**Background**

Small fabrication shops buy steel in standard 2,000 × 6,000 mm plates and cut parts from them by plasma or by flame. They need a CNC plasma and flame cutting gantry that stands over a slat table they already own. One torch cuts at a time. The maker is a small sheet-metal and machine-fitting shop that will build 40 a year and sell them at the cheap end of the market.

**Goals**

- Cut anywhere on a full plate, up to 50 mm thick.
- Carry a plasma and an oxy-fuel machine torch, both with 35 mm barrels; payload 10 kg at the holder.
- Cut at up to 7 m/min and travel between cuts at 15 m/min or more.
- Keep the contour within 0.5 mm.
- Survive a torch striking a tipped-up part: give way below 100 N across the tip, stop the machine, and reset without tools.
- Let the operator work beside the cut and lean on the panel with 300 N. An emergency stop is needed on both sides.

**Constraints**

- Slat table: 2,500 mm wide, slats 650 mm above the floor.
- Concrete floor, may be drilled, up to 10 mm out of level.
- Floor space 10 × 5.5 m; mass 850 kg without table and plasma source.
- Supply: 230 V single phase, 2 kW.
- Oxygen at 8 bar by G1/4 right-hand, propane at 1 bar by G3/8 left-hand (EN 560).
- Unheated shop, 5 to 40 °C, with sparks and grit.
- No rigid piece longer than 5 m can be worked or carried in.
- No money for moulds or dies, and the folding press cannot close deep boxes.

## Design

**What the plate and the torches ask for**

A 2,000 × 6,000 plate needs that travel plus room for lead-ins and for two torches side by side. I set 2,300 across and 6,500 along between the limit switches. With the torches 70 apart, 2,230 is common to both. The tip must reach bare slats at 650 and clear a 50 mm plate, so 250 of lift takes it from 602 to 852 above the floor.

The moving head is about 28 kg with both torches, and I allow 10 kg more for payload. The whole bridge comes to about 340 kg loaded.

**A bridge, not an arm**

A cantilever needs only one frame. At 2,820 mm from the rail, though, a 38 kg head puts 38 × 9.81 × 2.82 = 1,050 N m on a rail head 59 mm wide. It also bends a 200 × 150 × 3 tube by 1.1 mm. Held at both ends, the same tube sags about 0.1 mm under the head. The second frame is worth its steel.

The frames stand 3,212 apart, with 2,990 free between their feet for the 2,500 table. Each is 8 m long, over the 5 m limit, so it is two welded 4 m modules bolted together. Chord walls are 2 mm; 5 mm would add about 320 kg. A foot 200 wide under a rail at 857 cannot resist a sideways push, so 40 M16 studs are set in the floor. Their nuts level each foot by 15 mm either way.

**One side guides, the other only carries**

Two separately anchored frames are never quite parallel. If both guided the bridge, it would bind. The main rail therefore guides with four rollers on its flanks, and the far wheel, 32 wide on a 50 track, may drift 9 mm each way.

Welding would bend a hard rail, so the head is a separate bar of 450 HB steel, ground on four faces. It is bolted from below through holes with 1 mm of play each way and set to a taut wire. The welded foot, web and cap beneath are shimmed level on pads. The head carries the wheels and the rack side by side. The middle rack spans the joint between the two heads, which a dowel lines up.

**Driving from one side, and its price**

A second drive on the far frame would hold the bridge square. It would also need another motor, reducer, three racks and a guided rail, too much for a cheap machine. With one drive, the far end lags by an estimated 2.0 mm for each m/s² of acceleration. Most of the structure is there to limit this. The beam is bolted to an 8 mm plate that closes a folded bracket into a box on the truck, and a diagonal brace backs it.

At the drive's peak the bridge accelerates at 1,270 / 340 = 3.7 m/s², which twists the bracket with about 1,000 N m. Two of the rollers, at opposite corners and 1,014 apart along the rail, then take about 1,000 N each.

**Motor, reducer and rack**

- **Long axis:** a 400 W servo gives 1.27 N m. Through 10:1 at 90% that is 11.4 N m, or 635 N at an 18 mm pinion radius. Accelerating 340 kg at 0.5 m/s² between cuts takes 170 N, and I allow 80 N for drag. The pinion moves 113 mm a turn, so 20 m/min needs 1,770 rpm of the motor's 3,000.
- **Cross axis:** the same unit, far stronger than its 38 kg needs. At 40 machines a year, one set of parts and spares is worth more than a smaller motor.
- **Lift:** a 200 W servo on a 16 × 5 ball screw gives 0.64 × 2π × 0.9 / 0.005 = 724 N, against about 200 N. A ball screw runs back under load, so this motor has a brake.

A fixed pinion would need backlash to pass the racks' joints and errors. Instead the reducer stands on a plate that slides on two 16 mm shafts. Two springs of about 22.5 N/mm, squeezed by 12 mm, press it in with 540 N. At peak force the teeth part with 1,270 × tan 20° = 462 N. Hard stops allow 1 mm, so the teeth cannot jump. The reducer's shaft then sees the drive force and the springs, √(1,270² + 540²) = 1,380 N, and it is rated for 1,600.

**A beam that grows with its guides**

An aluminium beam is lighter. But over 18 K it would grow 0.5 mm more than its 2,570 mm steel guides and bow. The beam is a steel tube with welded steel seats, ground once it has been stress relieved. It is 4,485 long because it runs past the main rail and carries the console there, so the operator travels with the cut.

**When a torch hits something**

The holder rests on three balls in a steel seat and is held by three pot magnets. I estimate that it lifts off at 180 N along the torch and 30 to 50 N across the tip. Three sensors in series open after 0.5 mm. The torches pass through the seat's ring, so the holder cannot fall, and it is set back by hand. A second lifter would save shifting the torches by 60 mm at a change, but it would double the lift's cost.

**Made by saw, laser, press and lathe**

Forty a year pays for no dies. Frames are sawn tube, welded. Covers, truck and brackets are laser-cut and folded. Where the press cannot close a shape it is split: the carriage hood has a welded cheek, and the follower leg's short inner side is lapped by its cover. Wheels, axles and eccentrics are turned, and the lifter's blocks are milled aluminium. Guides, screw, reducers, servos, torches, chains and most of the electrics are bought.

**Leads, gases and sparks**

Three drag chains have separate lanes for the torch lead, the hoses and the cables. The 125 A lead runs unbroken outside the closed cabinet. Oxygen and propane have their own unions, hoses and manifold passages. Fans blow in through filters, and felt wipers clean the rails ahead of the wheels.

**Building and servicing it**

The frames are anchored and levelled first, then rail, heads and racks. The truck goes on with its wheels, followed by beam, lifter, cabinet and covers, and last the chains and leads. The 39 mm pinion passes the 50 mm bore of its plate, so a reducer lifts out while the bridge stays on the rail.

**Check against the brief**

- Plate size: met, 2,230 × 6,500 for either torch against 2,000 × 6,000. Thickness: the tip clears a 50 mm plate, from 602 to 852; the flame's cut through 50 mm is to be tested.
- Torches: met, the holder clamps two 35 mm barrels side by side.
- Payload 10 kg: met by the lift drive, 724 N against about 200 N.
- Speeds: met, 20 m/min against 7 for cutting and 15 between cuts.
- Contour within 0.5 mm: not yet met. At the far end it holds only with ramps of 0.25 m/s² or less (2.0 × 0.25 = 0.5 mm). This is the main weakness of the single drive. While the torch cuts, the controller is therefore to hold the bridge's acceleration along the rail to 0.15 m/s², in curves too; that setting isn't in the model yet. The far end then lags by 2.0 × 0.15 = 0.3 mm, which leaves 0.2 mm for the other errors; whether that is enough is to be measured at the far end on a first machine before release. The price is that curves under about 90 mm radius (0.117² / 0.15 = 0.091 m), and wider ones if the limit has to be set lower, are cut slower than 7 m/min.
- Collision: to be tested; estimate 30 to 50 N against 100 N. The stop through the three sensors is tested with it. Reset without tools: met.
- Leaning with 300 N: the bracket's bolts carry it. At the console's front edge it makes 300 × 0.68 = 204 N m, or 500 N on each of the three upper M6 bolts, under a tenth of what class 8.8 bears. The console's thin shell is to be tested.
- Emergency stops: met, on the console and the follower leg.
- Table and floor: met, 2,990 free for 2,500 and 15 mm of levelling for 10. The machine relies on its anchors.
- Floor space: met, about 8.5 × 4.6 m of the 10 × 5.5, with the bridge at either end.
- Mass 850 kg: missed. The pieces add up to about 980 kg, mostly frames and rail. Leaving off the frames' 16 panels would save about 90 kg and still leave 890, so before release I ask the buyer: may the machine weigh 980 kg? A no means lighter frames and rail. The model still has the heavier ones.
- Supply: met. The motors are rated at 1,000 W together and the 24 V supply at 120 W: 1,120 W of the 2,000, which leaves 880 W for losses.
- Gas connections: met, G1/4 right-hand and G3/8 left-hand, with valves rated for 10 bar against the oxygen's 8.
- Heat and grit: the all-steel beam avoids bowing; wipers and filters are to be tested. How warm the cabinet gets in a 40 °C shop isn't shown: the losses of drives and power supply have to be set against the fan's flow before release.
- Pieces under 5 m: met, the longest is 4,485.
- Price: not costed; the parts and hours have to be priced for 40 a year before release.

design.py (build123d, millimetres) builds the pieces and their assembly, and ends with product, the parts list, where each made piece names the folder of its shop programs. Its other words: bodies: what moves as one, the first standing still; joins: how the copies of a body hold; joints: a tree, each at 0 in the pose drawn; flexible: thin and springy; stops: copies that meet at the end of a range; couples: gears, screws, belts and cables; springs: their two ends; cables: drawn only; order: each copy with the way it comes from, and how far; show: about six seconds of the product at work; stands: false if it is held, hung or bolted down; mounted: what a wall, door or bench holds; yearly: how many are made in a year; spec: the ratings, loads, sizes and flows of such a product; drives: what moves each axis; tools: tool points with their payload. Part 1 of 6:

FILE: design.py
"""CNC plasma and flame cutting gantry: two rail frames, a bridge driven on one side, one torch lifter.

x runs along the beam, y along the rails, z up. x = 0 is the main rail, y = 0 the near end of the frames.
"""

import math
from functools import cache

from build123d import *


def both(size, middle=0):
    return [middle - size, middle + size]


def row(count, pitch, middle=0):
    return [middle + (k - (count - 1) / 2) * pitch for k in range(count)]


def grid(xs, ys, zs):
    return [(x, y, z) for x in xs for y in ys for z in zs]


def ring(circle, count, start, z=0):
    turns = [math.radians(start + 360 * k / count) for k in range(count)]
    return [(circle / 2 * math.cos(turn), circle / 2 * math.sin(turn), z) for turn in turns]


UP, DOWN, RIGHT, LEFT, BACK, FRONT = (0, 0, 1), (0, 0, -1), (1, 0, 0), (-1, 0, 0), (0, 1, 0), (0, -1, 0)
LOW = (Align.CENTER, Align.CENTER, Align.MIN)

# Threads and holes
PITCH = {3: 0.5, 4: 0.7, 5: 0.8, 6: 1, 8: 1.25, 10: 1.5, 12: 1.75, 16: 2}
CLEAR = {3: 3.4, 4: 4.5, 5: 5.5, 6: 6.6, 8: 9, 10: 11, 12: 13.5}
CAP_HEAD = {3: 5.5, 4: 7, 5: 8.5, 6: 10, 8: 13}  # ISO 4762
BUTTON_HEAD = {4: 7.6, 5: 9.5, 6: 10.5}  # ISO 7380
SUNK_HEAD = 2.24  # ISO 10642, times the thread
ACROSS_FLATS = {4: 7, 5: 8, 6: 10, 8: 13, 10: 16, 12: 18, 16: 24}
BOLT_HEAD = {8: 5.3, 10: 6.4, 12: 7.5}  # ISO 4017
NUT = {4: 3.2, 5: 4.7, 6: 5.2, 8: 6.8, 10: 8.4, 12: 10.8, 16: 14.8}  # ISO 4032
LOCK_NUT = {4: 5, 5: 6.2, 6: 7, 8: 9.2, 16: 19.6}  # height over the nylon ring
SHEET_SCREW, SHEET_PILOT, SHEET_CLEAR = 4.2, 3.3, 5
CLINCH_HOLE, CLINCH_BODY = {4: 5.4, 5: 6.4, 6: 8.7}, {4: (7.9, 2), 5: (8.7, 2), 6: (11, 4)}  # self-clinching nuts
EARTH_STUD, GLAND_PITCH = 6, 1.5
BUTTON_HOLE = 22.3  # IEC 60947-5-1
LEAD_IN, SEAT_PLAY, BEARING_PLAY = 0.5, 0.02, 0.01
DOWEL, DOWEL_PRESS = 8, 0.02

SPAN, LENGTH = 3200, 8000
LONG_STROKE, CROSS_STROKE, LIFT_STROKE = 6500, 2300, 250  # between the limit switches
BEAM_Y, CARRIAGE_X = 4850, 1070
LIFTED = 50  # above the slide's lower switch

# Frames: each is two welded modules, bolted together in the middle
MODULE = LENGTH / 2
FRAME_LOW, FRAME_TOP = 80, 740
MAIN_W, FOLLOWER_W = 100, 140
TOP_CHORD, LOW_CHORD, POST = 120, 100, 100
TUBE_WALL, TUBE_R, VENT = 2, 5, 6
POST_LOW = FRAME_LOW + LOW_CHORD
POST_H = FRAME_TOP - TOP_CHORD - POST_LOW
BAY = (LENGTH - POST) / 4
END_T = 3
CHORD_CAP_GAP, CHORD_CAP_IN = 0.2, 4  # set back for its weld
JOINT_WALL, JOINT_BOLTS = 5, row(3, 160, POST_H / 2)
FOOT_T, FOOT_L, FOOT_OVER = 10, 290, 50
ANCHOR, ANCHOR_HOLE, ANCHOR_OUT, ANCHOR_PITCH = 16, 18, 28, 240
ANCHOR_L = 110  # above the floor, in which each stud is set with resin, 125 deep
PANEL_T, PANEL_LAP, PANEL_SIDE_LAP = 0.8, 18, 8
PANEL_EDGE, PANEL_SCREWS = 10, row(4, 610)

# Main rail: foot, web and cap are welded, and shimmed level on tapped pads; the ground head is bolted on the cap
PAD_T, PAD_L, PADS = 10, 60, row(8, 500, MODULE / 2)
SHIM_T = 2  # made up at each pad from leaves of 0.1 to 1
RAIL_SCREW_X = 39
RAIL_FOOT_T, WEB_T, WEB_H = 6, 6, 75
RAIL_CAP_W, RAIL_CAP_T = 40, 10
GRIND = 0.4  # a side
HEAD_W, HEAD_H = 60 - 2 * GRIND, 15 - 2 * GRIND
HEAD_BOLT_X, HEAD_BOLT_HOLE, HEAD_BOLTS = -12, 10, [150, *row(9, 400, MODULE / 2), MODULE - 40]  # 1 each way to set it straight
HEAD_DOWEL_X, HEAD_DOWEL_L, HEAD_SHORT = 12, 24, 15  # the second head is pushed along on to the dowel
WASHER_T = 1.6  # ISO 7089 M8
WEB_LOW = FRAME_TOP + PAD_T + SHIM_T + RAIL_FOOT_T
RAIL_TOP = WEB_LOW + WEB_H + RAIL_CAP_T + HEAD_H
SPLICE_T, SPLICE_H, SPLICE_L, SPLICE_BOLTS = 6, 50, 260, [40, 100]
STOP_T, STOP_W, STOP_X, STOP_H = 12, 70, -12, 165
BUFFER_X, BUFFER_Z = -27, 45  # from the middle of the rail's top
LONG_BUFFER, CROSS_BUFFER, LIFT_BUFFER = (40, 40, 8, 23), (30, 20, 8, 20), (15, 15, 4, 10)  # across, high, thread and stud
FLAG_T, FLAG_L, FLAG_H, FLAG_LAP = 3, 200, 135, 50  # it holds its switch until the buffer is squeezed
TRACK_W, TRACK_H, TRACK_SCREWS = 50, 8 - 2 * GRIND, row(8, 500, MODULE / 2)
TRACK_TOP = FRAME_TOP + TRACK_H
RIVET_NUT, RIVET_NUT_HEAD, RIVET_NUT_L, RIVET_NUT_NECK, RIVET_NUT_THREAD = 7, 9, 12.5, 5.6, 5.5  # M5

# Racks and pinions
GEAR_MODULE, PRESSURE_ANGLE, BACKLASH = 1.5, 20, 0.1
PINION_TEETH, RACK_TEETH, LONG_RACKS = 24, 520, 3
TOOTH_PITCH = math.pi * GEAR_MODULE
PINION_R = GEAR_MODULE * PINION_TEETH / 2
RACK, RACK_L = 20, RACK_TEETH * TOOTH_PITCH
RACK_SCREWS, RACK_SCREW_IN = row(12, 200), 10.2  # behind the pitch line
RACK_SHORT = 0.4  # at each end: a joint is set in pitch by the play of the screws
LONG_PITCH_X = GEAR_MODULE - HEAD_W / 2
CROSS_PITCH_Y = 30.5  # behind the guides' seats

# Sprung drive unit, the same on the long and the cross axis: z = 0 under the rack, x toward it
PINION_LOW, PINION_FACE, PINION_HUB, PINION_HUB_D = 2, 20, 10, 30
OUTPUT_SHAFT, KEY, KEY_L, KEY_Z, KEY_DEEP, KEYWAY_TOP = 16, 5, 20, 17, 3, 10.3  # DIN 6885
SET_SCREW_Z, SET_SCREW_L = 27, 6
DRIVE_LOW, DRIVE_Z, DRIVE_HIGH = 25, 38, 51
DRIVE_BACK, DRIVE_FRONT, DRIVE_W, DRIVE_BAY = 40, 55, 138, 78
GUIDE_Y, GUIDE_D, GUIDE_PLAY, GUIDE_HEX, GUIDE_THREAD = 54, 16, 0.06, 22, 10
GUIDE_FILLET, GUIDE_JOURNAL_END, GUIDE_TAIL = 1, 43, 93
SPIGOT_L, SPIGOT_SEAT, SPIGOT_SCREW, SPIGOT_TAPPED = 7, 7.5, 8, 20  # each shaft stands in a bored seat, drawn in by a screw
BUSH_D, BUSH_L, BUSH_FLANGE_D, BUSH_FLANGE = 18, 12, 24, 1
SPRING_WIRE, SPRING_D, SPRING_COILS, SPRING_FREE, SPRING_FITTED = 3.2, 26, 4, 46, 34
FOLLOW = 1.5  # the springs press the pinion into the rack with 540 N, and can follow it so far; the peak force parts them with 460 N
FLOAT = 1  # over a chip, or in a crash, the teeth part so far; then the spring nuts stop them
SPRING_NUT_HEX, SPRING_NUT_T, SPRING_NUT_SLEEVE, SPRING_NUT_BORE, SPRING_NUT_TAP = 30, 8, 19, 16.5, 17
GUARD_T, GUARD_W, GUARD_FRONT, GUARD_GAP, GUARD_SCREWS, GUARD_SCREW_Z = 1.5, 66, 12, 2, both(14), 32
SERVO, SERVO_R, SERVO_PILOT, SERVO_PILOT_H, SERVO_CIRCLE, SERVO_FLANGE = 60, 5, 50, 3, 70, 8  # frame 60
SHAFT, SERVO_SHAFT_L = 14, 30
STATOR_400, STATOR_200, ROTOR_400, ROTOR_200, BRAKE_L, ENCODER_L, ROTOR_TAIL = 72, 50, 35, 30, 30, 30, 14
REDUCER_L, REDUCER_ADAPTER, REDUCER_SHAFT_L, RATIO = 85, 23, 35, 10
REDUCER_SQUARE, REDUCER_FLANGE, REDUCER_CIRCLE, REDUCER_PILOT, REDUCER_PILOT_H = 76, 8, 90, 50, 5  # it lifts out with its pinion
SUN_D, PLANET_D, PLANET_Z, PLANET_H = 5, 20, 39, 10
COUNTERBORE = 9.5  # M5

# Wheels and guide rollers: z = 0 on the rail
WHEEL_D, WHEEL_W, WHEEL_X, WHEEL_BASE, WHEEL_RIB_D = 100, 32, 12, 820, 41
WHEEL_PRESS, WHEEL_CORNER = 0.02, 0.8
WHEEL_BEARING, ROLLER_BEARING = (20, 47, 14), (15, 35, 11)  # 6204, 6202
AXLE_D, AXLE_THREAD, AXLE_THREAD_L, AXLE_PLAY, SLEEVE_BORE, TOMMY = 25, 16, 28, 0.04, 20.5, 6
ROLLER_PLAY, ECCENTRIC, ECCENTRIC_HEX, ROLLER_HOLE = 0.02, 1, 22, 8.2
ROLLER_X = (HEAD_W + ROLLER_BEARING[1]) / 2 + ROLLER_PLAY
ROLLER_LOW = 1 - HEAD_H
KEEPER_D, KEEPER_T, KEEPER_BOSS_D, KEEPER_BOSS, KEEPER_PINS, KEEPER_PIN = 45, 8, 19, 2.5, 32, 4
WIPER_W, WIPER_H, WIPER_T, WIPER_PLATE_T, WIPER_LIP, WIPER_SCREWS, WIPER_SCREW_Z, WIPER_HOLE = 36, 52, 8, 2, 6, both(10), 42, 6

# Beam: a steel tube with welded seats, so that it grows with its guides and rack; y = 0 on the guides' seats, z = 0 in its middle
BEAM_H, BEAM_TOP, BEAM_LEFT, BEAM_RIGHT = 200, 1370, -1215, 3270
BEAM_Z = BEAM_TOP - BEAM_H / 2
BEAM_TUBE, BEAM_WALL, BEAM_R = 150, 3, 6
STRIP_W, STRIP_T, STRIP_GROUND, STRIP_Z = 35, 6, 5.5, 68  # before and behind the tube
BEAM_FRONT, BEAM_BACK, BEAM_D = STRIP_GROUND, STRIP_GROUND + BEAM_TUBE, BEAM_TUBE + 2 * STRIP_GROUND
DATUM_PIN, DATUM_PIN_L, DATUM_PINS = 5, 8, row(6, 480, 30)  # the upper guide is pushed against them, the lower is set from it
BEAM_GROMMET, BODY_CABLE_X, SWITCH_CABLE_Y = (30, 24, 33), row(3, 40, -190), 30  # hole, bore and rim
CROSS_MID = 1670
GUIDE_W, GUIDE_H, GUIDE_WAIST, GUIDE_PITCH, GUIDE_HOLE, GUIDE_SINK = 20, 17.5, 14.6, 60, 6, 8.5  # profile rail 20
BLOCK_H, BLOCK_GAP, BLOCK_W, BLOCK_L, BLOCK_STEEL, BLOCK_DEEP = 30, 4.6, 44, 77.5, 50.5, 6
BLOCK_SCREWS = grid(both(18), both(16), [BLOCK_H])
CROSS_GUIDE_L, CROSS_GUIDE_HOLES = 2570, row(43, GUIDE_PITCH)
CROSS_STOP, CROSS_STOP_T, CROSS_STOP_H, CROSS_STOP_SCREW, CROSS_OVERRUN = 60, 8, 170, 35, 30
CAP_T, CAP_TAB, CAP_SCREW = 2, 35, 20
SWITCH, SWITCH_L, SWITCH_BODY, SWITCH_SCREWS = 40, 118, 30, both(28, 20)  # inductive limit switch, 40 x 40 head
CROSS_SWITCH_Y, CROSS_SWITCH_Z = 15, -158
HANGER_T, HANGER_W, HANGER_H, HANGER_FOOT, HANGER_SCREWS, HANGER_SCREW_Y = 3, 100, 110, 50, both(30), 50

# Truck: y = 0 in the middle of the body, z = 0 on the rail
BODY_LEFT, BODY_RIGHT, BODY_L, BODY_AHEAD, BODY_LOW = -440, 160, 1150, 400, 780
BODY_Y = BEAM_Y - BODY_AHEAD + BODY_L / 2
TRUCK_T, TRUCK_L, TRUCK_LEFT, TRUCK_RIGHT, TRUCK_LOW, TRUCK_TOP = 5, 1110, -125, 75, 25, 115
TRUCK_MID = (TRUCK_LEFT + TRUCK_RIGHT) / 2
TRUCK_END, TRUCK_END_T, TRUCK_END_GAP, ROLLER_IN, ACCESS = 80, 8, 0.2, 48, 22
PINION_X, PINION_Y = LONG_PITCH_X - PINION_R, -225  # ahead of the beam, with free room over the motor
MOTOR_WINDOW, SPRING_NOTCH = (-94, 2, 46), 42
WALL_T, WALL_W, WALL_SCREWS = 20, 138, row(4, 32)
WALL_X = BLOCK_H + CROSS_PITCH_Y + PINION_R  # where the carriage plate lies for the cross drive
BEAM_PLATE_T, BEAM_PLATE_X, BEAM_BOLTS = 8, (-425, 150), [-405, -270, -135, 85, 130]
BEAM_DOWELS, BEAM_DOWEL_L = [-340, 107], 14  # the first is round, the second flattened toward it
DIAMOND_D, DIAMOND_W, DIAMOND_LAND = 7.85, 6, 1.8  # its head takes up the error in the holes' pitch
PIN_COLLAR, PIN_COLLAR_T, PIN_SINK = 10, 1, 12.5  # the lead-in of each hole takes the collar
TOWER_T, TOWER_W, TOWER_L = 4, 170, 330
BEAM_PLATE_LEG, BEAM_PLATE_R = TOWER_W + 10, 8  # the leg stands out beside the bracket for its welds
TOWER_Y = BEAM_Y + BEAM_D + BEAM_PLATE_T
TOWER_H = BEAM_TOP - TOWER_T - RAIL_TOP - TRUCK_TOP
TOWER_WINDOW = (20, 200, 300, 370)
BRACE, BRACE_WALL, BRACE_REACH = 40, 3, 280
OUTRIGGER, OUTRIGGER_T, OUTRIGGER_L, OUTRIGGER_SCREWS = 40, 5, 560, row(3, 250)

# Body covers: x as the rail, y = 0 in the middle, z = 0 at the lower edge
COVER_T, COVER_FLANGE, COVER_SCREW_IN = 1.5, 24, 14
BODY_H = BEAM_TOP + 1 + COVER_T - BODY_LOW
BODY_MID = (BODY_LEFT + BODY_RIGHT) / 2
RAIL_NOTCH = (-60, 45, 150)
SIDE_SCREWS = [(y, z) for y in both(BODY_L / 2 - COVER_SCREW_IN) for z in row(3, 240, 300)]
SIDE_SCREWS += [(y, BODY_H - COVER_SCREW_IN) for y in (-380, 180, 380)]
FLOOR_T, FLOOR_RIGHT, FLOOR_RIM, FLOOR_WALL = 2, -100, 28, 95
FLOOR_END_SCREWS, FLOOR_SIDE_SCREWS, FLOOR_SCREW_Z = [-390, -150], row(3, 400), 17
LONG_SWITCH_Y, LONG_SWITCH_Z = 400, 25
DOOR_Y, DOOR_Z, DOOR_W, DOOR_H, DOOR_LAP = 275, 265, 550, 450, 22
DOOR_SCREWS = grid([DOOR_W / 2 - 10], row(3, 180), [0])
HINGE_D, HINGE_L, HINGE_PIN, HINGE_LIFT, HINGE_RING = 12, 60, 7, 22, 1  # weld-on, lift-off
HINGE_OUT, HINGES = 4, both(110, -35)
HANDLE_D, HANDLE_H, HANDLE_X, HANDLE_SCREWS = 10, 35, 215, both(48)
DOOR_INLET, DOOR_OUTLET = (-110, -95), (110, 95)
FAN, FAN_T, FAN_SCREWS, FAN_HOLE, FAN_WIRE, FAN_OPENING = 120, 25, grid(both(52.5), both(52.5), [0]), 4.3, 1.6, 114
FILTER, FILTER_T, FILTER_EAR, MAT_D, MAT_T, SLOT_W, SLOT_PITCH = 126, 12, 2, 118, 9, 7, 10
GROMMET, SMALL_GROMMET, WIDE_GROMMET, GROMMET_LIP = (20, 15, 25), (12, 8, 16), (25, 19, 28), 2  # hole, bore and rim
SUPPLY_GLAND = (16, 19, 25, 9)  # thread, across flats, height and cable

# Earth studs, each in the coordinates of its sheet
HOOD_EARTH, OUTER_EARTH, INNER_EARTH, DOOR_EARTH = (-300, 320), (-95, 165), (-325, 280), (-205, 60)
FLOOR_EARTH, TRUCK_EARTH, BACKPLATE_EARTH = (-260, -40), (-60, 80), (-225, -178)
CONSOLE_EARTH, SUPPLY_EARTH, CARRIAGE_EARTH = (220, 640), (62, 130), (70, 430)

# The closed cabinet in the body, and its electrics: x to the right as seen through the door, y up, z toward the door
BACKPLATE_T, CABINET_W, CABINET_H, CABINET_D, BACKPLATE_Y, BACKPLATE_Z = 2, 490, 390, 296, 5300, 1045  # inside
GASKET_GRIP, GASKET_WALL = 8, 1.5
BACKPLATE_SCREWS, SPACER_D, SPACER_L = grid([0, 225], [-30, 170], [0]), 12, 28
DRIVER_W, DRIVER_H, DRIVER_D, DRIVER_EARS, DRIVERS = 45, 150, 135, both(82), grid(row(3, 65, 130), [85], [0])
DIN_W, DIN_H, DIN_T, DIN_CROWN, DIN_L, DIN_SCREWS = 35, 7.5, 1, 27, 230, both(107)  # EN 60715
DIN_RAILS = {"power": (118, -100), "control": (-122, -30), "earth": (-122, -140)}
BOARD_W, BOARD_H, BOARD_T, BOARD_AT, BOARD_HOLE = 150, 100, 1.6, (-122, 110), 3.2
BOARD_SCREWS, STANDOFF_D, STANDOFF_L = grid(both(BOARD_W / 2 - 5), both(BOARD_H / 2 - 5), [0]), 4.2, 12
RELAYS, SUPPLY_PLUG, COMMAND_PLUG, FIELD_PLUG = row(5, 20, -16), -55, 0, 50  # three valves, brake, arc start
DIN_DEVICES = {  # rail and place on it; width, height, depth, poles
    "Breaker": ("power", 77, (36, 85, 70, 2)),
    "Mains filter": ("power", 30, (50, 90, 75, 3)),
    "Contactor": ("power", -22, (45, 80, 85, 4)),
    "Power supply": ("power", -70, (40, 125, 110, 4)),
    "Terminals": ("control", 0, (198, 90, 65, 32)),
    "Earth bar": ("earth", 40, (96, 45, 45, 12)),
}
ENTRY_W, ENTRY_H, ENTRY_EAR, ENTRY_EAR_T, ENTRY_SLOT = 36, 14, 14, 6, 24  # split frames, which close round cables that have plugs
ENTRIES = {  # in the roof (1) or floor (-1), x and z; the pitch of its seals, and each cable's diameter
    "Motor entry": ((1, 98, 230), 32, {"lift motor": 7, "lift encoder": 6, "cross motor": 7, "cross encoder": 6}),
    "Signal entry": ((1, -127, 170), 16, {
        "upper lift sensor": 4, "lower lift sensor": 4, "crash sensors": 4, "valve 1": 4, "valve 2": 4, "valve 3": 4,
        "left switch": 5, "right switch": 5, "leg stop": 5, "command": 12, "console supply": 8, "drive bus": 6,
    }),
    "Supply entry": ((-1, 115, 190), 20, {
        "Body hood": 4, "Body floor": 4, "Outer side": 4, "Inner side": 4, "Truck": 4,
        "rear switch": 5, "front switch": 5, "arc signals": 6, "long encoder": 6, "long motor": 7, "mains": 9,
    }),
}

# Gas manifold behind the body: x along it, z = 0 on the hood
MANIFOLD_L, MANIFOLD_W, MANIFOLD_H, MANIFOLD_X, MANIFOLD_Z = 190, 30, 35, -140, 1090
G_QUARTER, G_PITCH, G_CORE, G_DEEP, G_DRILLED, G_STUD, GALLERY = 13.157, 1.337, 11.8, 12, 16, 12, 8  # G1/4
G_THREE_EIGHTHS = 16.662
SEALING_RING = (18, 13.5, 1.5)  # DIN 7603
VALVES, PORT_Z, MANIFOLD_SCREWS = row(3, 60), 20, grid(both(30), [16], [0])
VALVE_D, VALVE_L, VALVE_PLUG, VALVE_GROMMET = 34, 50, 26, (-310, 1290)
SMALL_HOSE, LARGE_HOSE, TAIL_L, TAIL_WALL = (6.3, 13), (8, 15), 22, 0.75  # bore and outside, ISO 3821

# Follower leg: x as the truck, y = 0 on the beam's face, z = 0 on the track
LEG_T, LEG_D, LEG_LIP, LEG_LOW, LEG_FRONT_LOW, LEG_TONGUE = 4, 180, 30, 22, 55, 50
LEG_H = BEAM_TOP - TRACK_TOP
LEG_BOLTS, LEG_COVER_T, LEG_COVER_SCREWS = both(70, TRUCK_MID), 2, [100, 380]
LEG_LIP_SCREW, LEG_INNER_D, LEG_LAP = 14, 145, 24  # the inner side is short, to clear the brake's ram, and the cover laps it

# Console: y = 0 on its back, z = 0 at the lip's lower edge
CONSOLE_X, CONSOLE_W, CONSOLE_LOW, CONSOLE_GAP, CONSOLE_T = -910, 610, 920, 8, 1.2
BACK_LOW, BACK_HIGH, ROOF_BACK, ROOF_FRONT = (0, 55), (0, 900), (-92, 980), (-312, 980)
KNEE, LIP_HIGH, LIP_LOW = (-372, 330), (-672, 100), (-672, 0)
MARGIN, CONSOLE_FLANGE, CONSOLE_SCREW_IN, SEAM = 60, 22, 13, 0.5
FACE_L = math.dist(KNEE, ROOF_FRONT) - CONSOLE_T - 2 * SEAM
DECK_L = math.dist(KNEE, LIP_HIGH) - MARGIN - 2 * SEAM
FACE_SCREWS, DECK_SCREWS = row(3, 280), both(120)
CONSOLE_FAN, CONSOLE_CABLES = (-105, 800), both(20)
BEZEL_W, BEZEL_H, BEZEL_T, BEZEL_Y, BEZEL_LAP = 470, 420, 6, 40, 19
SCREEN_W, SCREEN_H, SCREEN_Y, SCREEN_ROOM, CONTROLLER_D = 410, 325, 20, 1.5, 70
BEZEL_SCREWS = grid(both(BEZEL_W / 2 - 9), both(BEZEL_H / 2 - 9), [0])
CONTROLS_Y, STOP_BUTTON_X, BUTTONS_X = -250, -85, [-225, -170]
HEIGHT_X, HEIGHT_W, HEIGHT_H, HEIGHT_LAP, HEIGHT_SCREWS = 115, 270, 64, 18, grid(both(126), [0], [0])
KEYPAD_W, KEYPAD_H, KEYPAD_T, KEYPAD_LAP = 500, 220, 4, 18
KEYPAD_SCREWS = grid(both(KEYPAD_W / 2 - 9), both(KEYPAD_H / 2 - 9), [0])
BRACKET_T, CHEEK = 4, [(8, 55), (8, 450), (-45, 450), (-400, 80), (-400, 25)]
CHEEK_SCREWS, BRACKET_BOLTS, BRACKET_RIM = [(-55, 380), (-55, 100), (-320, 85)], row(3, 280), 55

# Carriage and lifter: y = 0 on the carriage plate's face, z = 0 at its lower edge
LIFTER_W, LIFTER_LOW, LIFTER_H, LIFTER_D, LIFTER_T = 184, 1070, 600, 108, 2
PLATE_T, PLATE_H, CROSS_BLOCK_X, CROSS_BLOCK_SINK = 15, 480, 50, 8.5
PLATE_Y, CROSS_BUFFER_Y = BEAM_Y - BLOCK_H - PLATE_T, -BLOCK_H - PLATE_T / 2
LIFT_GUIDE_X, LIFT_GUIDE_L, LIFT_GUIDE_Z, LIFT_GUIDE_HOLES = 50, 366, 205, row(6, GUIDE_PITCH, 12)
SADDLE_W, SADDLE_H, SADDLE_T = 144, 64, 43
SADDLE_Z = LIFT_GUIDE_Z - LIFT_STROKE / 2 + LIFTED
SCREW_Y = -BLOCK_H - SADDLE_T / 2
BALL_SCREW, BALL_LEAD, BALL_NUT, BALL_NUT_L, BALL_FLANGE, BALL_FLAT, BALL_FLANGE_T, BALL_CIRCLE = 16, 5, 28, 40, 48, 40, 10, 38
FIXED_BEARING, FLOATING_BEARING = (12, 28, 8), (10, 26, 8)  # 7001, 6000
MOUNT_W, MOUNT_D, MOUNT_T, MOUNT_SCREWS, FOOT_BLOCK_D = 96, 84, 20, both(34), 70
TOP_BLOCK_Z, TOP_BLOCK_BORE, FLOATING_Z = 390, 23, 8
TOP_BLOCK_LIP = 4.2  # the fixed bearings stand 0.2 proud, so that their cap clamps them
FIXED_Z = TOP_BLOCK_Z + TOP_BLOCK_LIP
FIXED_TOP = FIXED_Z + 2 * FIXED_BEARING[2]
JOURNAL_L, JOURNAL_PLAIN, DRIVE_END, DRIVE_END_L = 26, 15, 10, 15
BEARING_CAP_T, BEARING_CAP, BEARING_CAP_SCREWS = 3, (58, 40), grid(both(22), both(12), [0])
COUPLING_D, COUPLING_L, COUPLING_Z = 30, 36, 422
MOTOR_PLATE_T, MOTOR_Z, LIFT_BUFFER_X = 16, 473, -37
SENSOR, SENSOR_L, SENSOR_SCREWS, SENSOR_HEAD, LIFT_SENSOR_X = 18, 36, both(6, 6), -10, 82.5
LIFT_SENSOR_Z = both((LIFT_STROKE + BLOCK_STEEL) / 2, LIFT_GUIDE_Z - SENSOR_HEAD)  # the guide block covers their heads
LIFTER_SCREWS, LIFTER_SLOT, LIFTER_SLOT_H, LIFTER_SEAM = [30, 340, 455], 76, 320, 1
HOOD_SIDE = [(-6, 332), (211, 332), (211, 355), (336, 530), (336, LIFTER_H), (-6, LIFTER_H)]
CROSS_STOP_OUT = CROSS_STROKE / 2 + CROSS_OVERRUN + LIFTER_W / 2 + LIFTER_T + CROSS_BUFFER[1]
CROSS_SWITCH_OUT = (CROSS_STROKE + LIFTER_W) / 2 - SWITCH - sum(SWITCH_SCREWS) / 2  # the carriage plate covers their heads

# Slide and torches: y = 0 on the slide's face, z = 0 at the saddle's middle
SLIDE_T, SLIDE_W, SLIDE_L = 12, 100, 240
SLIDE_Y = -BLOCK_H - SADDLE_T - SLIDE_T
HOLDER_Z, TORCH_Y, TORCH_X, TORCH_D = -223, -103, 35, 35
HOLDER_W, HOLDER_H, HOLDER_L, HOLDER_R = 140, 36, 32, 5
CLAMP_W, CLAMP_T, CLAMP_GAP, CLAMP_SCREWS = 68, 24, 1, both(26)
TORCH_L, WORKING_TIP, PARKED_TIP = 400, -325, -265  # from the holder's middle; either torch works, and the other is parked
ARM_T, ARM_W, ARM_Z, ARM_LEG, ARM_SCREWS = 5, 60, -60, 32, both(18)

# Breakaway: the holder stands on a level seat, ahead of the lifter's covers. It lifts off at about 180 N along the torch,
# or 30 to 50 N across its tip, and stays in the seat's ring. x and y from between the torches
BREAKAWAY_SIDE, BREAKAWAY_T, BREAKAWAY_R, TORCH_HOLE = [(25, -72), (80, -22), (80, 62)], 10, 8, 40
SEAT_T, SEAT_BEND, SEAT_NECK, SEAT_FLANGE, SEAT_WINDOW, SEAT_SCREWS = 8, 10, 64, 72, 60, both(14, 44)
SEAT_SCREW_X, SEAT_CABLE, SEAT_CABLE_HOLE = 20, (12, 70), 7
HOLDER_SCREWS = grid(both(56), [22], [0])
MAGNET_D, MAGNET_T, MAGNET_GAP, MAGNETS = 20, 6, 0.1, [*grid(both(38), [43], [0]), (0, -43, 0)]
BALL, BALL_PRESS, BALL_SEAT, BALL_SUNK, BALLS = 10, 0.03, 8, 2, [*grid(both(58), [52], [0]), (0, -62, 0)]
BREAKAWAY_GAP = math.sqrt(BALL**2 - BALL_SEAT**2) / 2 - BALL_SUNK
SEAT_Z = HOLDER_Z - HOLDER_H / 2 - BREAKAWAY_T - BREAKAWAY_GAP
CRASH_SENSOR, CRASH_PITCH, CRASH_SENSOR_L = 8, 1, 30  # flush with the seat, one beside each ball: it opens when the plate has risen 0.5
CRASH_SENSORS = [*grid(both(70), [40], [0]), (15, -60, 0)]

# Drag chains: width, height, radius of the bend, pitch of the links
LONG_CHAIN, CROSS_CHAIN, LIFT_CHAIN = (100, 60, 250, 90), (90, 44, 125, 56), (100, 44, 110, 56)
CHAIN_SIDE, CHAIN_BAR, TONGUE_L, TONGUE_T, TONGUE_SCREWS = 5, 4, 26, 4, both(18)
DIVIDER_T, DIVIDERS = 2, {LONG_CHAIN: (-24, 13), CROSS_CHAIN: (21.5, -9.5), LIFT_CHAIN: (24, 3)}  # torch lead, hoses, cables
FOOT_SCREW_OUT = 7
CROSS_FOOT_SCREWS = both(CROSS_CHAIN[0] / 2 + FOOT_SCREW_OUT)
LONG_CHAIN_X, LONG_FIXED_Y, LONG_BEND_Y, TOW_Y = -145, 2350, 6800, 5300
CROSS_CHAIN_Y, CROSS_FIXED_X, CROSS_BEND_X, CROSS_MOVING_X = 236, 1630, 430, -82
LIFT_BEND_Z, LIFT_MOVING_Z = 1735, 170  # it ends high, so that the leads have room to bow when a torch is parked
TRAY_T, TRAY_BEND, TRAY_W, TRAY_Z, TRAY_BACK, TRAY_LIP, TRAY_GAP = 1.5, 2, 160, 128, 56, 30, 5
DUCT_T, DUCT_X, DUCT_W, DUCT_H, DUCT_LIP, DUCT_SCREWS = 2, (165, 1680), 148, 110, 20, row(5, 350, 920)
TOW_T, TOW_W, TOW_FOOT, TOW_SCREWS = 3, 90, 40, both(28)
SUPPLY_T, SUPPLY_OUT, SUPPLY_IN, SUPPLY_H = 5, 60, 81, 250
FUEL_PORT, OXYGEN_PORT, TORCH_PORT, SIGNAL_PORT = (0, 40), (35, 40), (-32, 85), (25, 85)
ISOLATOR_Z, ISOLATOR_SCREWS, BULKHEAD, BULKHEAD_L, BULKHEAD_PLAY = 185, both(50), 16, 16, 0.3
UNION_HEX, UNION_HEX_T, UNION_L, UNION_NUT_T = 22, BULKHEAD_L - SUPPLY_T, 25, 6
LEAD_D, LEAD_NOTCH, TORCH_PLUG_D, TORCH_PLUG_L, TORCH_PLUG_GRIP, TORCH_PLUG_AHEAD = 16, 18, 44, 110, 40, 450


# ---------------------------------------------------------------- features


def at(x=0, y=0, z=0, way=UP):
    """A place whose z axis points along way; where that is level, its y axis points up."""
    side = RIGHT if way in (UP, DOWN) else Vector(UP).cross(Vector(way))
    return Plane((x, y, z), side, way).location


def each(spots, way=UP, on=Location()):
    return [on * at(*spot, way) for spot in spots]


def slab(xs, ys, zs, mode=Mode.ADD):
    """A block between two x, two y and two z."""
    with Locations((min(xs), min(ys), min(zs))):
        Box(*(max(pair) - min(pair) for pair in (xs, ys, zs)), align=Align.MIN, mode=mode)


def boss(spots, way, d, length, mode=Mode.ADD):
    with Locations(*each(spots, way)):
        Cylinder(d / 2, length, align=LOW, mode=mode)


def drill(spots, way, d, depth):
    boss(spots, way, d, depth, Mode.SUBTRACT)


def tap_blind(spots, way, d, depth):
    """A thread that ends in the metal, with its core hole three pitches deeper."""
    drill(spots, way, d, depth)
    drill(spots, way, round(d - PITCH[d], 1), depth + 3 * PITCH[d])


def countersink(spots, way, d, depth):
    drill(spots, way, CLEAR[d], depth)
    with Locations(*each(spots, way)):
        Cone(SUNK_HEAD * d / 2, CLEAR[d] / 2, (SUNK_HEAD * d - CLEAR[d]) / 2, align=LOW, mode=Mode.SUBTRACT)


def lead_in(spots, way, d):
    with Locations(*each(spots, way)):
        Cone(d / 2 + LEAD_IN, d / 2, LEAD_IN, align=LOW, mode=Mode.SUBTRACT)


def outline(points, plane=Plane.XY, radius=0):
    with BuildSketch(plane) as shape:
        Polygon(*points, align=None)
        if radius:
            fillet(shape.vertices(), radius)
    return shape.sketch


def rounded(xs, ys, radius, plane=Plane.XY):
    return outline([(xs[0], ys[0]), (xs[1], ys[0]), (xs[1], ys[1]), (xs[0], ys[1])], plane, radius)


def tube_section(w, h, wall, radius, plane):
    with BuildSketch(plane) as section:
        RectangleRounded(w, h, radius)
        RectangleRounded(w - 2 * wall, h - 2 * wall, radius - wall, mode=Mode.SUBTRACT)
    return section.sketch


def angle_section(leg, wall, plane):
    return outline([(0, 0), (leg, 0), (leg, wall), (wall, wall), (wall, leg), (0, leg)], plane)


def hexagon(across_flats, z=0):
    with BuildSketch(Plane.XY.offset(z)) as shape:
        RegularPolygon(across_flats / 2, 6, major_radius=False)
    return shape.sketch


def folded(points, thickness, plane, radius=None):
    """The section of a folded sheet: points follow one face, and the metal lies to their left."""
    radius = radius or thickness
    face = [Vector(*point) for point in points]
    ways = [(b - a).normalized() for a, b in zip(face, face[1:])]
    lefts = [Vector(-way.Y, way.X) for way in ways]
    pairs = zip([lefts[0], *lefts], [*lefts, lefts[-1]])
    other = [point + (a + b) * (thickness / (1 + a.dot(b))) for point, (a, b) in zip(face, pairs)]
    with BuildSketch(plane) as section:
        Polygon(*[(point.X, point.Y) for point in face + other[::-1]], align=None)
        for k in range(1, len(face) - 1):
            outside, inside = (face[k], other[k]) if ways[k - 1].cross(ways[k]).Z > 0 else (other[k], face[k])
            fillet(section.vertices().sort_by_distance(outside)[0], radius + thickness)
            fillet(section.vertices().sort_by_distance(inside)[0], radius)
    return section.sketch


def across_x(x):
    """The plane of y and z at x."""
    return Plane.YZ.offset(x)


def across_y(y):
    """The plane of x and z at y."""
    return Plane.XZ.offset(-y)


def turned(profile):
    """Half the section of a round piece, from (diameter, z) points."""
    return outline([(d / 2, z) for d, z in profile], Plane.XZ)


# ---------------------------------------------------------------- frames
# Chords, rail and track run from y = 0 at the joint of the modules to the frame's end.

PANEL_HOLES = [bay * BAY + y for bay in (0.5, 1.5) for y in PANEL_SCREWS]
LONG_RACK_HOLES = [y + hole for y in row(LONG_RACKS, RACK_L) for hole in RACK_SCREWS if y + hole > 0]


def chord(width, height, screw_z):
    with BuildPart() as piece:
        extrude(tube_section(width, height, TUBE_WALL, TUBE_R, Plane.XZ), MODULE, dir=BACK)
        drill(grid([-width / 2], PANEL_HOLES, [screw_z]), RIGHT, SHEET_PILOT, width)
    return piece.part


@cache
def make_main_top_chord():
    return chord(MAIN_W, TOP_CHORD, PANEL_EDGE - TOP_CHORD / 2)


@cache
def make_main_low_chord():
    return chord(MAIN_W, LOW_CHORD, LOW_CHORD / 2 - PANEL_EDGE)


@cache
def make_follower_top_chord():
    spots = grid([0], TRACK_SCREWS, [TOP_CHORD / 2])
    with BuildPart() as piece:
        add(chord(FOLLOWER_W, TOP_CHORD, PANEL_EDGE - TOP_CHORD / 2))
        drill(spots, DOWN, RIVET_NUT, TUBE_WALL)
        with Locations(*each(spots, DOWN)):
            Cone(RIVET_NUT_HEAD / 2, RIVET_NUT / 2, (RIVET_NUT_HEAD - RIVET_NUT) / 2, align=LOW, mode=Mode.SUBTRACT)
    return piece.part


@cache
def make_follower_low_chord():
    return chord(FOLLOWER_W, LOW_CHORD, LOW_CHORD / 2 - PANEL_EDGE)


def post(width):
    with BuildPart() as piece:
        extrude(tube_section(width, POST, TUBE_WALL, TUBE_R, Plane.XY), POST_H)
        drill([(0, -POST / 2, POST_H / 2)], BACK, VENT, TUBE_WALL)  # lets the air out in welding
    return piece.part


@cache
def make_main_post():
    return post(MAIN_W)


@cache
def make_follower_post():
    return post(FOLLOWER_W)


def joint_post(width):
    with BuildPart() as piece:
        Box(width, POST / 2, POST_H, align=(Align.CENTER, Align.MIN, Align.MIN))
        slab(both(width / 2 - JOINT_WALL), (JOINT_WALL, POST), (0, POST_H), Mode.SUBTRACT)
        drill(grid([0], [0], JOINT_BOLTS), BACK, CLEAR[12], JOINT_WALL)
    return piece.part


@cache
def make_main_joint_post():
    return joint_post(MAIN_W)


@cache
def make_follower_joint_post():
    return joint_post(FOLLOWER_W)


def end_plate(width):
    with BuildPart() as piece:
        extrude(rounded(both(width / 2), (0, FRAME_TOP - FRAME_LOW), TUBE_R), END_T)
    return piece.part


@cache
def make_main_end_plate():
    return end_plate(MAIN_W)


@cache
def make_follower_end_plate():
    return end_plate(FOLLOWER_W)


@cache
def make_chord_cap():
    """Closes the follower's top chord at the joint, and bears the wheel as it crosses."""
    inset = TUBE_WALL + CHORD_CAP_GAP
    with BuildPart() as piece:
        extrude(rounded(both(FOLLOWER_W / 2 - inset), both(TOP_CHORD / 2 - inset), TUBE_R - TUBE_WALL), END_T)
    return piece.part


def anchor_holes(width):
    return grid(both(width / 2 + ANCHOR_OUT), both(ANCHOR_PITCH / 2), [0])


def foot_plate(width):
    with BuildPart() as piece:
        extrude(rounded(both(width / 2 + FOOT_OVER), both(FOOT_L / 2), FOOT_T), FOOT_T)
        drill(anchor_holes(width), UP, ANCHOR_HOLE, FOOT_T)
    return piece.part


@cache
def make_main_foot_plate():
    return foot_plate(MAIN_W)


@cache
def make_follower_foot_plate():
    return foot_plate(FOLLOWER_W)


PANEL_SPOTS = grid(PANEL_SCREWS, both(POST_H / 2 + PANEL_EDGE), [0])


@cache
def make_panel():
    with BuildPart() as piece:
        extrude(rounded(both((BAY - POST) / 2 + PANEL_SIDE_LAP), both(POST_H / 2 + PANEL_LAP), 3), PANEL_T)
        drill(PANEL_SPOTS, UP, SHEET_CLEAR, PANEL_T)
    return piece.part


@cache
def make_rail_pad():
    with BuildPart() as piece:
        Box(MAIN_W, PAD_L, PAD_T, align=LOW)
        drill(grid(both(RAIL_SCREW_X), [0], [0]), UP, 8, PAD_T)
    return piece.part


@cache
def make_rail_shim():
    with BuildPart() as piece:
        extrude(rounded(both(MAIN_W / 2), both(PAD_L / 2), 3), SHIM_T)
        drill(grid(both(RAIL_SCREW_X), [0], [0]), UP, CLEAR[8], SHIM_T)
    return piece.part


@cache
def make_rail_foot():
    with BuildPart() as piece:
        Box(MAIN_W, MODULE, RAIL_FOOT_T, align=(Align.CENTER, Align.MIN, Align.MIN))
        drill(grid(both(RAIL_SCREW_X), PADS, [0]), UP, CLEAR[8], RAIL_FOOT_T)
    return piece.part


@cache
def make_rail_web():
    with BuildPart() as piece:
        Box(WEB_T, MODULE, WEB_H, align=(Align.CENTER, Align.MIN, Align.CENTER))
        drill(grid([-WEB_T / 2], SPLICE_BOLTS, [0]), RIGHT, CLEAR[10], WEB_T)
    return piece.part


@cache
def make_rail_cap():
    with BuildPart() as piece:
        Box(RAIL_CAP_W, MODULE, RAIL_CAP_T, align=(Align.CENTER, Align.MIN, Align.CENTER))
        drill(grid([HEAD_BOLT_X], HEAD_BOLTS, [RAIL_CAP_T / 2]), DOWN, HEAD_BOLT_HOLE, RAIL_CAP_T)
    return piece.part


HEAD_L, HEAD_DOWEL_DEEP = MODULE - HEAD_SHORT, HEAD_DOWEL_L / 2 + 2


@cache
def make_rail_head():
    """Alike above and below, so that it serves both modules; the dowel's hole is jigged from the ground faces."""
    with BuildPart() as piece:
        Box(HEAD_W, HEAD_L, HEAD_H, align=(Align.CENTER, Align.MIN, Align.CENTER))
        drill(grid([LONG_PITCH_X + RACK_SCREW_IN], LONG_RACK_HOLES, [HEAD_H / 2]), DOWN, 6, HEAD_H)
        drill(grid([HEAD_BOLT_X], HEAD_BOLTS, [HEAD_H / 2]), DOWN, 8, HEAD_H)
        drill([(HEAD_DOWEL_X, 0, 0)], BACK, DOWEL - DOWEL_PRESS, HEAD_DOWEL_DEEP)
    return piece.part


SPLICE_HOLES = [way * y for y in SPLICE_BOLTS for way in (-1, 1)]


@cache
def make_splice_plate():
    with BuildPart() as piece:
        extrude(rounded(both(SPLICE_L / 2), both(SPLICE_H / 2), SPLICE_T), SPLICE_T)
        drill(grid(SPLICE_HOLES, [0], [0]), UP, CLEAR[10], SPLICE_T)
    return piece.part


@cache
def make_end_stop():
    with BuildPart() as piece:
        extrude(rounded(both(STOP_W / 2, STOP_X), (0, STOP_H), STOP_T / 2), STOP_T)
        drill([(BUFFER_X, RAIL_TOP + BUFFER_Z - WEB_LOW, 0)], UP, CLEAR[8], STOP_T)
    return piece.part


@cache
def make_limit_flag():
    with BuildPart() as piece:
        extrude(rounded(both(FLAG_L / 2), (0, FLAG_H), 5), FLAG_T)
    return piece.part


@cache
def make_track():
    with BuildPart() as piece:
        Box(TRACK_W, MODULE, TRACK_H, align=(Align.CENTER, Align.MIN, Align.MIN))
        countersink(grid([0], TRACK_SCREWS, [TRACK_H]), DOWN, 5, TRACK_H)
    return piece.part


@cache
def make_rack():
    """Along x, with its pitch line on y = 0; it ends in a gap, so that lengths join in pitch."""
    tip, root, slope = GEAR_MODULE, -1.25 * GEAR_MODULE, math.tan(math.radians(PRESSURE_ANGLE))
    flank = [(TOOTH_PITCH / 4 - y * slope, y) for y in (root, tip)]
    tooth = [(-x, y) for x, y in flank] + flank[::-1]
    teeth = [(middle + x, y) for middle in row(RACK_TEETH, TOOTH_PITCH) for x, y in tooth]
    end = RACK_L / 2 - RACK_SHORT
    with BuildPart() as piece:
        back = [(end, root), (end, tip - RACK), (-end, tip - RACK), (-end, root)]
        extrude(outline(teeth + back), RACK, dir=UP)
        drill(grid(RACK_SCREWS, [-RACK_SCREW_IN], [RACK]), DOWN, CLEAR[6], RACK)
    return piece.part


TRAY_X = -MAIN_W / 2 - PANEL_T
TRAY_CHAIN_HOLES = grid([LONG_CHAIN_X - TRAY_X + x for x in TONGUE_SCREWS], [LONG_FIXED_Y - TONGUE_L / 2 - MODULE + BAY / 2], [0])


@cache
def make_long_tray():
    """One bay long; it hangs on the lower screws of the outer panel."""
    length = BAY - TRAY_GAP
    with BuildPart() as piece:
        section = [(-TRAY_W, TRAY_LIP), (-TRAY_W, 0), (0, 0), (0, TRAY_BACK)]
        extrude(folded(section, TRAY_T, across_y(-length / 2), TRAY_BEND), length, dir=BACK)
        drill(grid([0], PANEL_SCREWS, [POST_LOW - PANEL_EDGE - TRAY_Z]), LEFT, SHEET_CLEAR, TRAY_T)
        drill(TRAY_CHAIN_HOLES, UP, SHEET_PILOT, TRAY_T)
    return piece.part


@cache
def make_supply_bracket():
    """Welded by its edge to a post, at the end of the tray."""
    with BuildPart() as piece:
        with BuildSketch(Plane.XZ) as plan:
            Polygon((-SUPPLY_OUT, 0), (SUPPLY_IN, 0), (SUPPLY_IN, SUPPLY_H), (-SUPPLY_OUT, SUPPLY_H), align=None)
            fillet(plan.vertices().group_by(Axis.X)[0], 10)
        extrude(amount=SUPPLY_T)
        drill([(SUPPLY_EARTH[0], 0, SUPPLY_EARTH[1])], FRONT, EARTH_STUD, SUPPLY_T)
        for (x, z), d in ((FUEL_PORT, G_THREE_EIGHTHS), (OXYGEN_PORT, G_QUARTER), (SIGNAL_PORT, BULKHEAD)):
            drill([(x, 0, z)], FRONT, round(d + BULKHEAD_PLAY, 1), SUPPLY_T)
        drill([(TORCH_PORT[0], 0, TORCH_PORT[1])], FRONT, WIDE_GROMMET[0], SUPPLY_T)
        slab((-SUPPLY_OUT, TORCH_PORT[0]), (-SUPPLY_T, 0), both(LEAD_NOTCH / 2, TORCH_PORT[1]), Mode.SUBTRACT)  # the torch lead is laid in here
        drill(grid([0], [0], [ISOLATOR_Z + z for z in ISOLATOR_SCREWS]), FRONT, 4, SUPPLY_T)
        drill([(0, 0, ISOLATOR_Z)], FRONT, SUPPLY_GLAND[0], SUPPLY_T)
    return piece.part


# ---------------------------------------------------------------- truck and wheels


def axle_holes(ys, wall):
    drill(grid([TRUCK_LEFT], ys, [WHEEL_D / 2]), LEFT, AXLE_D, wall)
    drill(grid([TRUCK_RIGHT], ys, [WHEEL_D / 2]), RIGHT, WHEEL_BEARING[0], wall)


ROLLER_YS = both(TRUCK_L / 2 - ROLLER_IN)
WALL_SPOTS = grid([PINION_X + WALL_X + WALL_T / 2], [PINION_Y + y for y in WALL_SCREWS], [TRUCK_TOP])


@cache
def make_truck():
    left, right = TRUCK_LEFT - TRUCK_T, TRUCK_RIGHT + TRUCK_T
    with BuildPart() as piece:
        section = [(right, TRUCK_LOW), (right, TRUCK_TOP), (left, TRUCK_TOP), (left, TRUCK_LOW)]
        extrude(folded(section, TRUCK_T, across_y(-TRUCK_L / 2)), TRUCK_L, dir=BACK)
        window = rounded(MOTOR_WINDOW[:2], both(MOTOR_WINDOW[2], PINION_Y), 8, Plane.XY.offset(TRUCK_TOP))
        extrude(window, TRUCK_T, dir=DOWN, mode=Mode.SUBTRACT)
        notch = rounded(both(GUIDE_Y + SPRING_NOTCH / 2, PINION_Y), (0, DRIVE_Z + SPRING_NOTCH / 2), 12, across_x(left))
        extrude(notch, TRUCK_T, dir=RIGHT, mode=Mode.SUBTRACT)  # spring nuts and guard are reached from outside
        drill([(left, *TRUCK_EARTH)], RIGHT, EARTH_STUD, TRUCK_T)
        drill(grid(both(ROLLER_X), ROLLER_YS, [TRUCK_TOP]), DOWN, ACCESS, TRUCK_T)
        drill(WALL_SPOTS, DOWN, CLEAR[8], TRUCK_T)
        axle_holes(both(WHEEL_BASE / 2), TRUCK_T)
    return piece.part


@cache
def make_front_truck_end():
    """Closes the truck, and carries two guide rollers and a wiper; the buffer strikes it."""
    with BuildPart() as piece:
        section = angle_section(TRUCK_END, TRUCK_END_T, across_x(TRUCK_LEFT + TRUCK_END_GAP))
        extrude(section, TRUCK_RIGHT - TRUCK_LEFT - 2 * TRUCK_END_GAP, dir=RIGHT)
        drill(grid(both(ROLLER_X), [ROLLER_IN], [0]), UP, ROLLER_HOLE, TRUCK_END_T)
        drill(grid([WHEEL_X + x for x in WIPER_SCREWS], [0], [WIPER_SCREW_Z - TRUCK_LOW]), BACK, 4, TRUCK_END_T)
    return piece.part


@cache
def make_rear_truck_end():
    with BuildPart() as piece:
        add(make_front_truck_end())
        mirror(about=Plane.XZ, mode=Mode.REPLACE)
    return piece.part


TOWER_LOW = RAIL_TOP + TRUCK_TOP
TOWER_LEFT = TRUCK_MID - TOWER_W / 2
BRACE_T = BRACE_REACH * math.sqrt(2)


def tower_window():
    return rounded(TOWER_WINDOW[:2], TOWER_WINDOW[2:], 20, across_x(-TOWER_W / 2))


@cache
def make_bracket_cheek():
    with BuildPart() as piece:
        slab((TOWER_W / 2 - TOWER_T, TOWER_W / 2), (0, TOWER_L - TOWER_T), (0, TOWER_H))
        extrude(tower_window(), TOWER_W, dir=RIGHT, mode=Mode.SUBTRACT)
    return piece.part


@cache
def make_beam_bracket():
    """With its cheek and the beam plate it makes a box that stands on the truck."""
    with BuildPart() as piece:
        section = [(TOWER_W / 2, TOWER_L), (-TOWER_W / 2, TOWER_L), (-TOWER_W / 2, 0)]
        extrude(folded(section, TOWER_T, Plane.XY), TOWER_H, dir=UP)
        extrude(tower_window(), TOWER_T, dir=RIGHT, mode=Mode.SUBTRACT)
        spots = [(-TOWER_W / 2, BACKPLATE_Y - x - TOWER_Y, BACKPLATE_Z + y - TOWER_LOW) for x, y, _ in BACKPLATE_SCREWS]
        drill(spots, RIGHT, CLINCH_HOLE[6], TOWER_T)
    return piece.part

@cache
def make_beam_plate():
    """Its leg closes the front of the bracket down to the truck."""
    (left, right), (low, high), foot = BEAM_PLATE_X, both(BEAM_H / 2 - TOWER_T), TOWER_LOW - BEAM_Z
    leg_left, leg_right = both(BEAM_PLATE_LEG / 2, TRUCK_MID)
    leg = [(leg_left, low), (leg_left, foot), (leg_right, foot), (leg_right, low)]
    with BuildPart() as piece:
        with BuildSketch() as shape:
            Polygon((left, high), (left, low), *leg, (right, low), (right, high), align=None)
            fillet(shape.vertices().filter_by_position(Axis.Y, low - 1, high + 1), BEAM_PLATE_R)
        extrude(amount=BEAM_PLATE_T)
        drill(grid(BEAM_BOLTS, both(STRIP_Z), [0]), UP, CLEAR[6], BEAM_PLATE_T)
        with Locations(*grid(BEAM_DOWELS, [-STRIP_Z], [BEAM_PLATE_T])):
            CounterSinkHole((DOWEL + SEAT_PLAY) / 2, PIN_SINK / 2, counter_sink_angle=90)
        with BuildSketch():
            with Locations((BODY_CABLE_X[1], 0)):
                SlotCenterToCenter(BODY_CABLE_X[2] - BODY_CABLE_X[0], BEAM_GROMMET[2] + 3)
        extrude(amount=BEAM_PLATE_T, mode=Mode.SUBTRACT)
    return piece.part


@cache
def make_diagonal_brace():
    with BuildPart() as piece:
        extrude(tube_section(BRACE, BRACE, BRACE_WALL, 2 * BRACE_WALL, Plane.YZ), BRACE_T / 2 + BRACE, both=True)
        for way in (-1, 1):
            split(bisect_by=Plane((way * BRACE_T / 2, 0, 0), z_dir=(-way, -1, 0)))
        drill([(0, 0, -BRACE / 2)], UP, VENT, BRACE_WALL)
    return piece.part


OUTRIGGER_SCREW_Z = 24


@cache
def make_outrigger():
    with BuildPart() as piece:
        extrude(angle_section(OUTRIGGER, OUTRIGGER_T, Plane.YZ), OUTRIGGER_L / 2, both=True)
        drill(grid(OUTRIGGER_SCREWS, [0], [OUTRIGGER_SCREW_Z]), BACK, 5, OUTRIGGER_T)
    return piece.part


def wheel_profile():
    """Both bearings are pressed in against the rib."""
    seat, rib, half, edge = WHEEL_BEARING[1] - WHEEL_PRESS, WHEEL_W / 2 - WHEEL_BEARING[2], WHEEL_W / 2, 1
    side = [(WHEEL_D, half - edge), (WHEEL_D - 2 * edge, half), (seat + 2 * edge, half), (seat, half - edge), (seat, rib), (WHEEL_RIB_D, rib)]
    return side + [(d, -z) for d, z in side[::-1]]


@cache
def make_wheel():
    seat, rib = wheel_profile()[4]
    with BuildPart() as piece:
        revolve(turned(wheel_profile()), Axis.Z)
        corners = piece.edges().filter_by(GeomType.CIRCLE).filter_by_position(Axis.Z, -rib - 0.1, rib + 0.1)
        fillet([corner for corner in corners if math.isclose(corner.radius, seat / 2)], WHEEL_CORNER)
    return piece.part


AXLE_BACK = WHEEL_X - WHEEL_W / 2 - TRUCK_LEFT + TRUCK_T + 2  # from the shoulder
AXLE_SEAT = TRUCK_RIGHT + 3 - WHEEL_X + WHEEL_W / 2


def threaded_end(d, start, end):
    """From a shoulder at start: the relief, the thread and its chamfer."""
    way, core = math.copysign(1, end - start), d - 1.5 * PITCH[d]
    relief, edge = start + way * 1.5 * PITCH[d], (d - core) / 2
    return [(core, start), (core, relief), (d, relief), (d, end - way * edge), (core, end)]


def axle_profile():
    body, seat, end = AXLE_D - AXLE_PLAY, WHEEL_BEARING[0] - 0.02, AXLE_SEAT + AXLE_THREAD_L
    plain = [
        (0, -AXLE_BACK), (body - 2, -AXLE_BACK), (body, 1 - AXLE_BACK), (body, -LEAD_IN),
        (body - 1, 0), (seat, 0), (seat, AXLE_SEAT - LEAD_IN), (seat - 1, AXLE_SEAT),
    ]
    return plain + threaded_end(AXLE_THREAD, AXLE_SEAT, end) + [(0, end)]


@cache
def make_axle():
    with BuildPart() as piece:
        revolve(turned(axle_profile()), Axis.Z)
        drill([(-AXLE_D / 2, 0, 30 - AXLE_BACK)], RIGHT, TOMMY, AXLE_D)  # a bar holds it against the nut
    return piece.part


def sleeve(length):
    with BuildPart() as piece:
        Cylinder(AXLE_D / 2, length, align=LOW)
        Hole(SLEEVE_BORE / 2)
    return piece.part


SLEEVE_L, BEARING_SPACER_L = TRUCK_RIGHT - WHEEL_X - WHEEL_W / 2, WHEEL_W - 2 * WHEEL_BEARING[2]


@cache
def make_axle_sleeve():
    return sleeve(SLEEVE_L)


@cache
def make_bearing_spacer():
    return sleeve(BEARING_SPACER_L)


ECCENTRIC_L = TRUCK_LOW - ROLLER_LOW


def eccentric_profile():
    seat, shoulder, corners = ROLLER_BEARING[0] - 0.01, ROLLER_BEARING[2], ECCENTRIC_HEX * 1.2
    neck = [(0, 0.2), (seat - 1, 0.2), (seat, 0.2 + LEAD_IN), (seat, shoulder), (KEEPER_BOSS_D, shoulder), (KEEPER_BOSS_D, shoulder + 2)]
    return neck + [(corners, shoulder + 2), (corners, ECCENTRIC_L), (0, ECCENTRIC_L)]


@cache
def make_eccentric():
    """Turned by its hexagon, it sets a guide roller against the rail; its screw clamps it."""
    with BuildPart() as piece:
        extrude(hexagon(ECCENTRIC_HEX), ECCENTRIC_L)
        revolve(turned(eccentric_profile()), Axis.Z, mode=Mode.INTERSECT)
        drill([(0, ECCENTRIC, 0)], UP, ROLLER_HOLE, ECCENTRIC_L)
    return piece.part


def keeper_profile():
    low, top = -KEEPER_BOSS - KEEPER_T, -KEEPER_BOSS
    rim = [(KEEPER_D - 1, low), (KEEPER_D, low + LEAD_IN), (KEEPER_D, top - LEAD_IN), (KEEPER_D - 1, top)]
    return [(8, low), *rim, (KEEPER_BOSS_D, top), (KEEPER_BOSS_D, 0), (8, 0)]


@cache
def make_keeper():
    """The guide roller's nut; its rim reaches under the rail head, so that the truck cannot lift."""
    with BuildPart() as piece:
        revolve(turned(keeper_profile()), Axis.Z)
        drill(grid([0], both(KEEPER_PINS / 2), [-KEEPER_BOSS]), DOWN, KEEPER_PIN, KEEPER_T)
    return piece.part


WIPER_SPOTS = grid(WIPER_SCREWS, [WIPER_SCREW_Z], [0])


@cache
def make_wiper():
    with BuildPart() as piece:
        extrude(rounded(both(WIPER_W / 2), (0, WIPER_H), 1), WIPER_T)
        drill(WIPER_SPOTS, UP, WIPER_HOLE, WIPER_T)
    return piece.part


@cache
def make_wiper_plate():
    with BuildPart() as piece:
        extrude(rounded(both(WIPER_W / 2), (WIPER_LIP, WIPER_H), 3), WIPER_PLATE_T)
        drill(WIPER_SPOTS, UP, CLEAR[4], WIPER_PLATE_T)
    return piece.part


# ---------------------------------------------------------------- sprung drive unit

REDUCER_SCREWS = ring(REDUCER_CIRCLE, 4, 45)
GUARD_SPOTS = grid([-DRIVE_BACK], GUARD_SCREWS, [GUARD_SCREW_Z])


@cache
def make_drive_plate():
    with BuildPart() as piece:
        extrude(rounded((-DRIVE_BACK, DRIVE_FRONT), both(DRIVE_W / 2), 2, Plane.XY.offset(DRIVE_LOW)), DRIVE_HIGH - DRIVE_LOW)
        slab((-DRIVE_BACK, DRIVE_FRONT), both(DRIVE_BAY / 2), (DRIVE_Z, DRIVE_HIGH), Mode.SUBTRACT)
        drill([(0, 0, DRIVE_Z)], DOWN, REDUCER_PILOT + SEAT_PLAY, DRIVE_Z - DRIVE_LOW)
        lead_in([(0, 0, DRIVE_Z)], DOWN, REDUCER_PILOT + SEAT_PLAY)
        drill(REDUCER_SCREWS, UP, 5, DRIVE_Z)
        drill(grid([-DRIVE_BACK], both(GUIDE_Y), [DRIVE_Z]), RIGHT, BUSH_D, DRIVE_BACK + DRIVE_FRONT)
        tap_blind(GUARD_SPOTS, RIGHT, 4, 8)
    return piece.part


GUARD_BACK, GUARD_TOP = -DRIVE_BACK - GUARD_T, DRIVE_LOW - GUARD_GAP
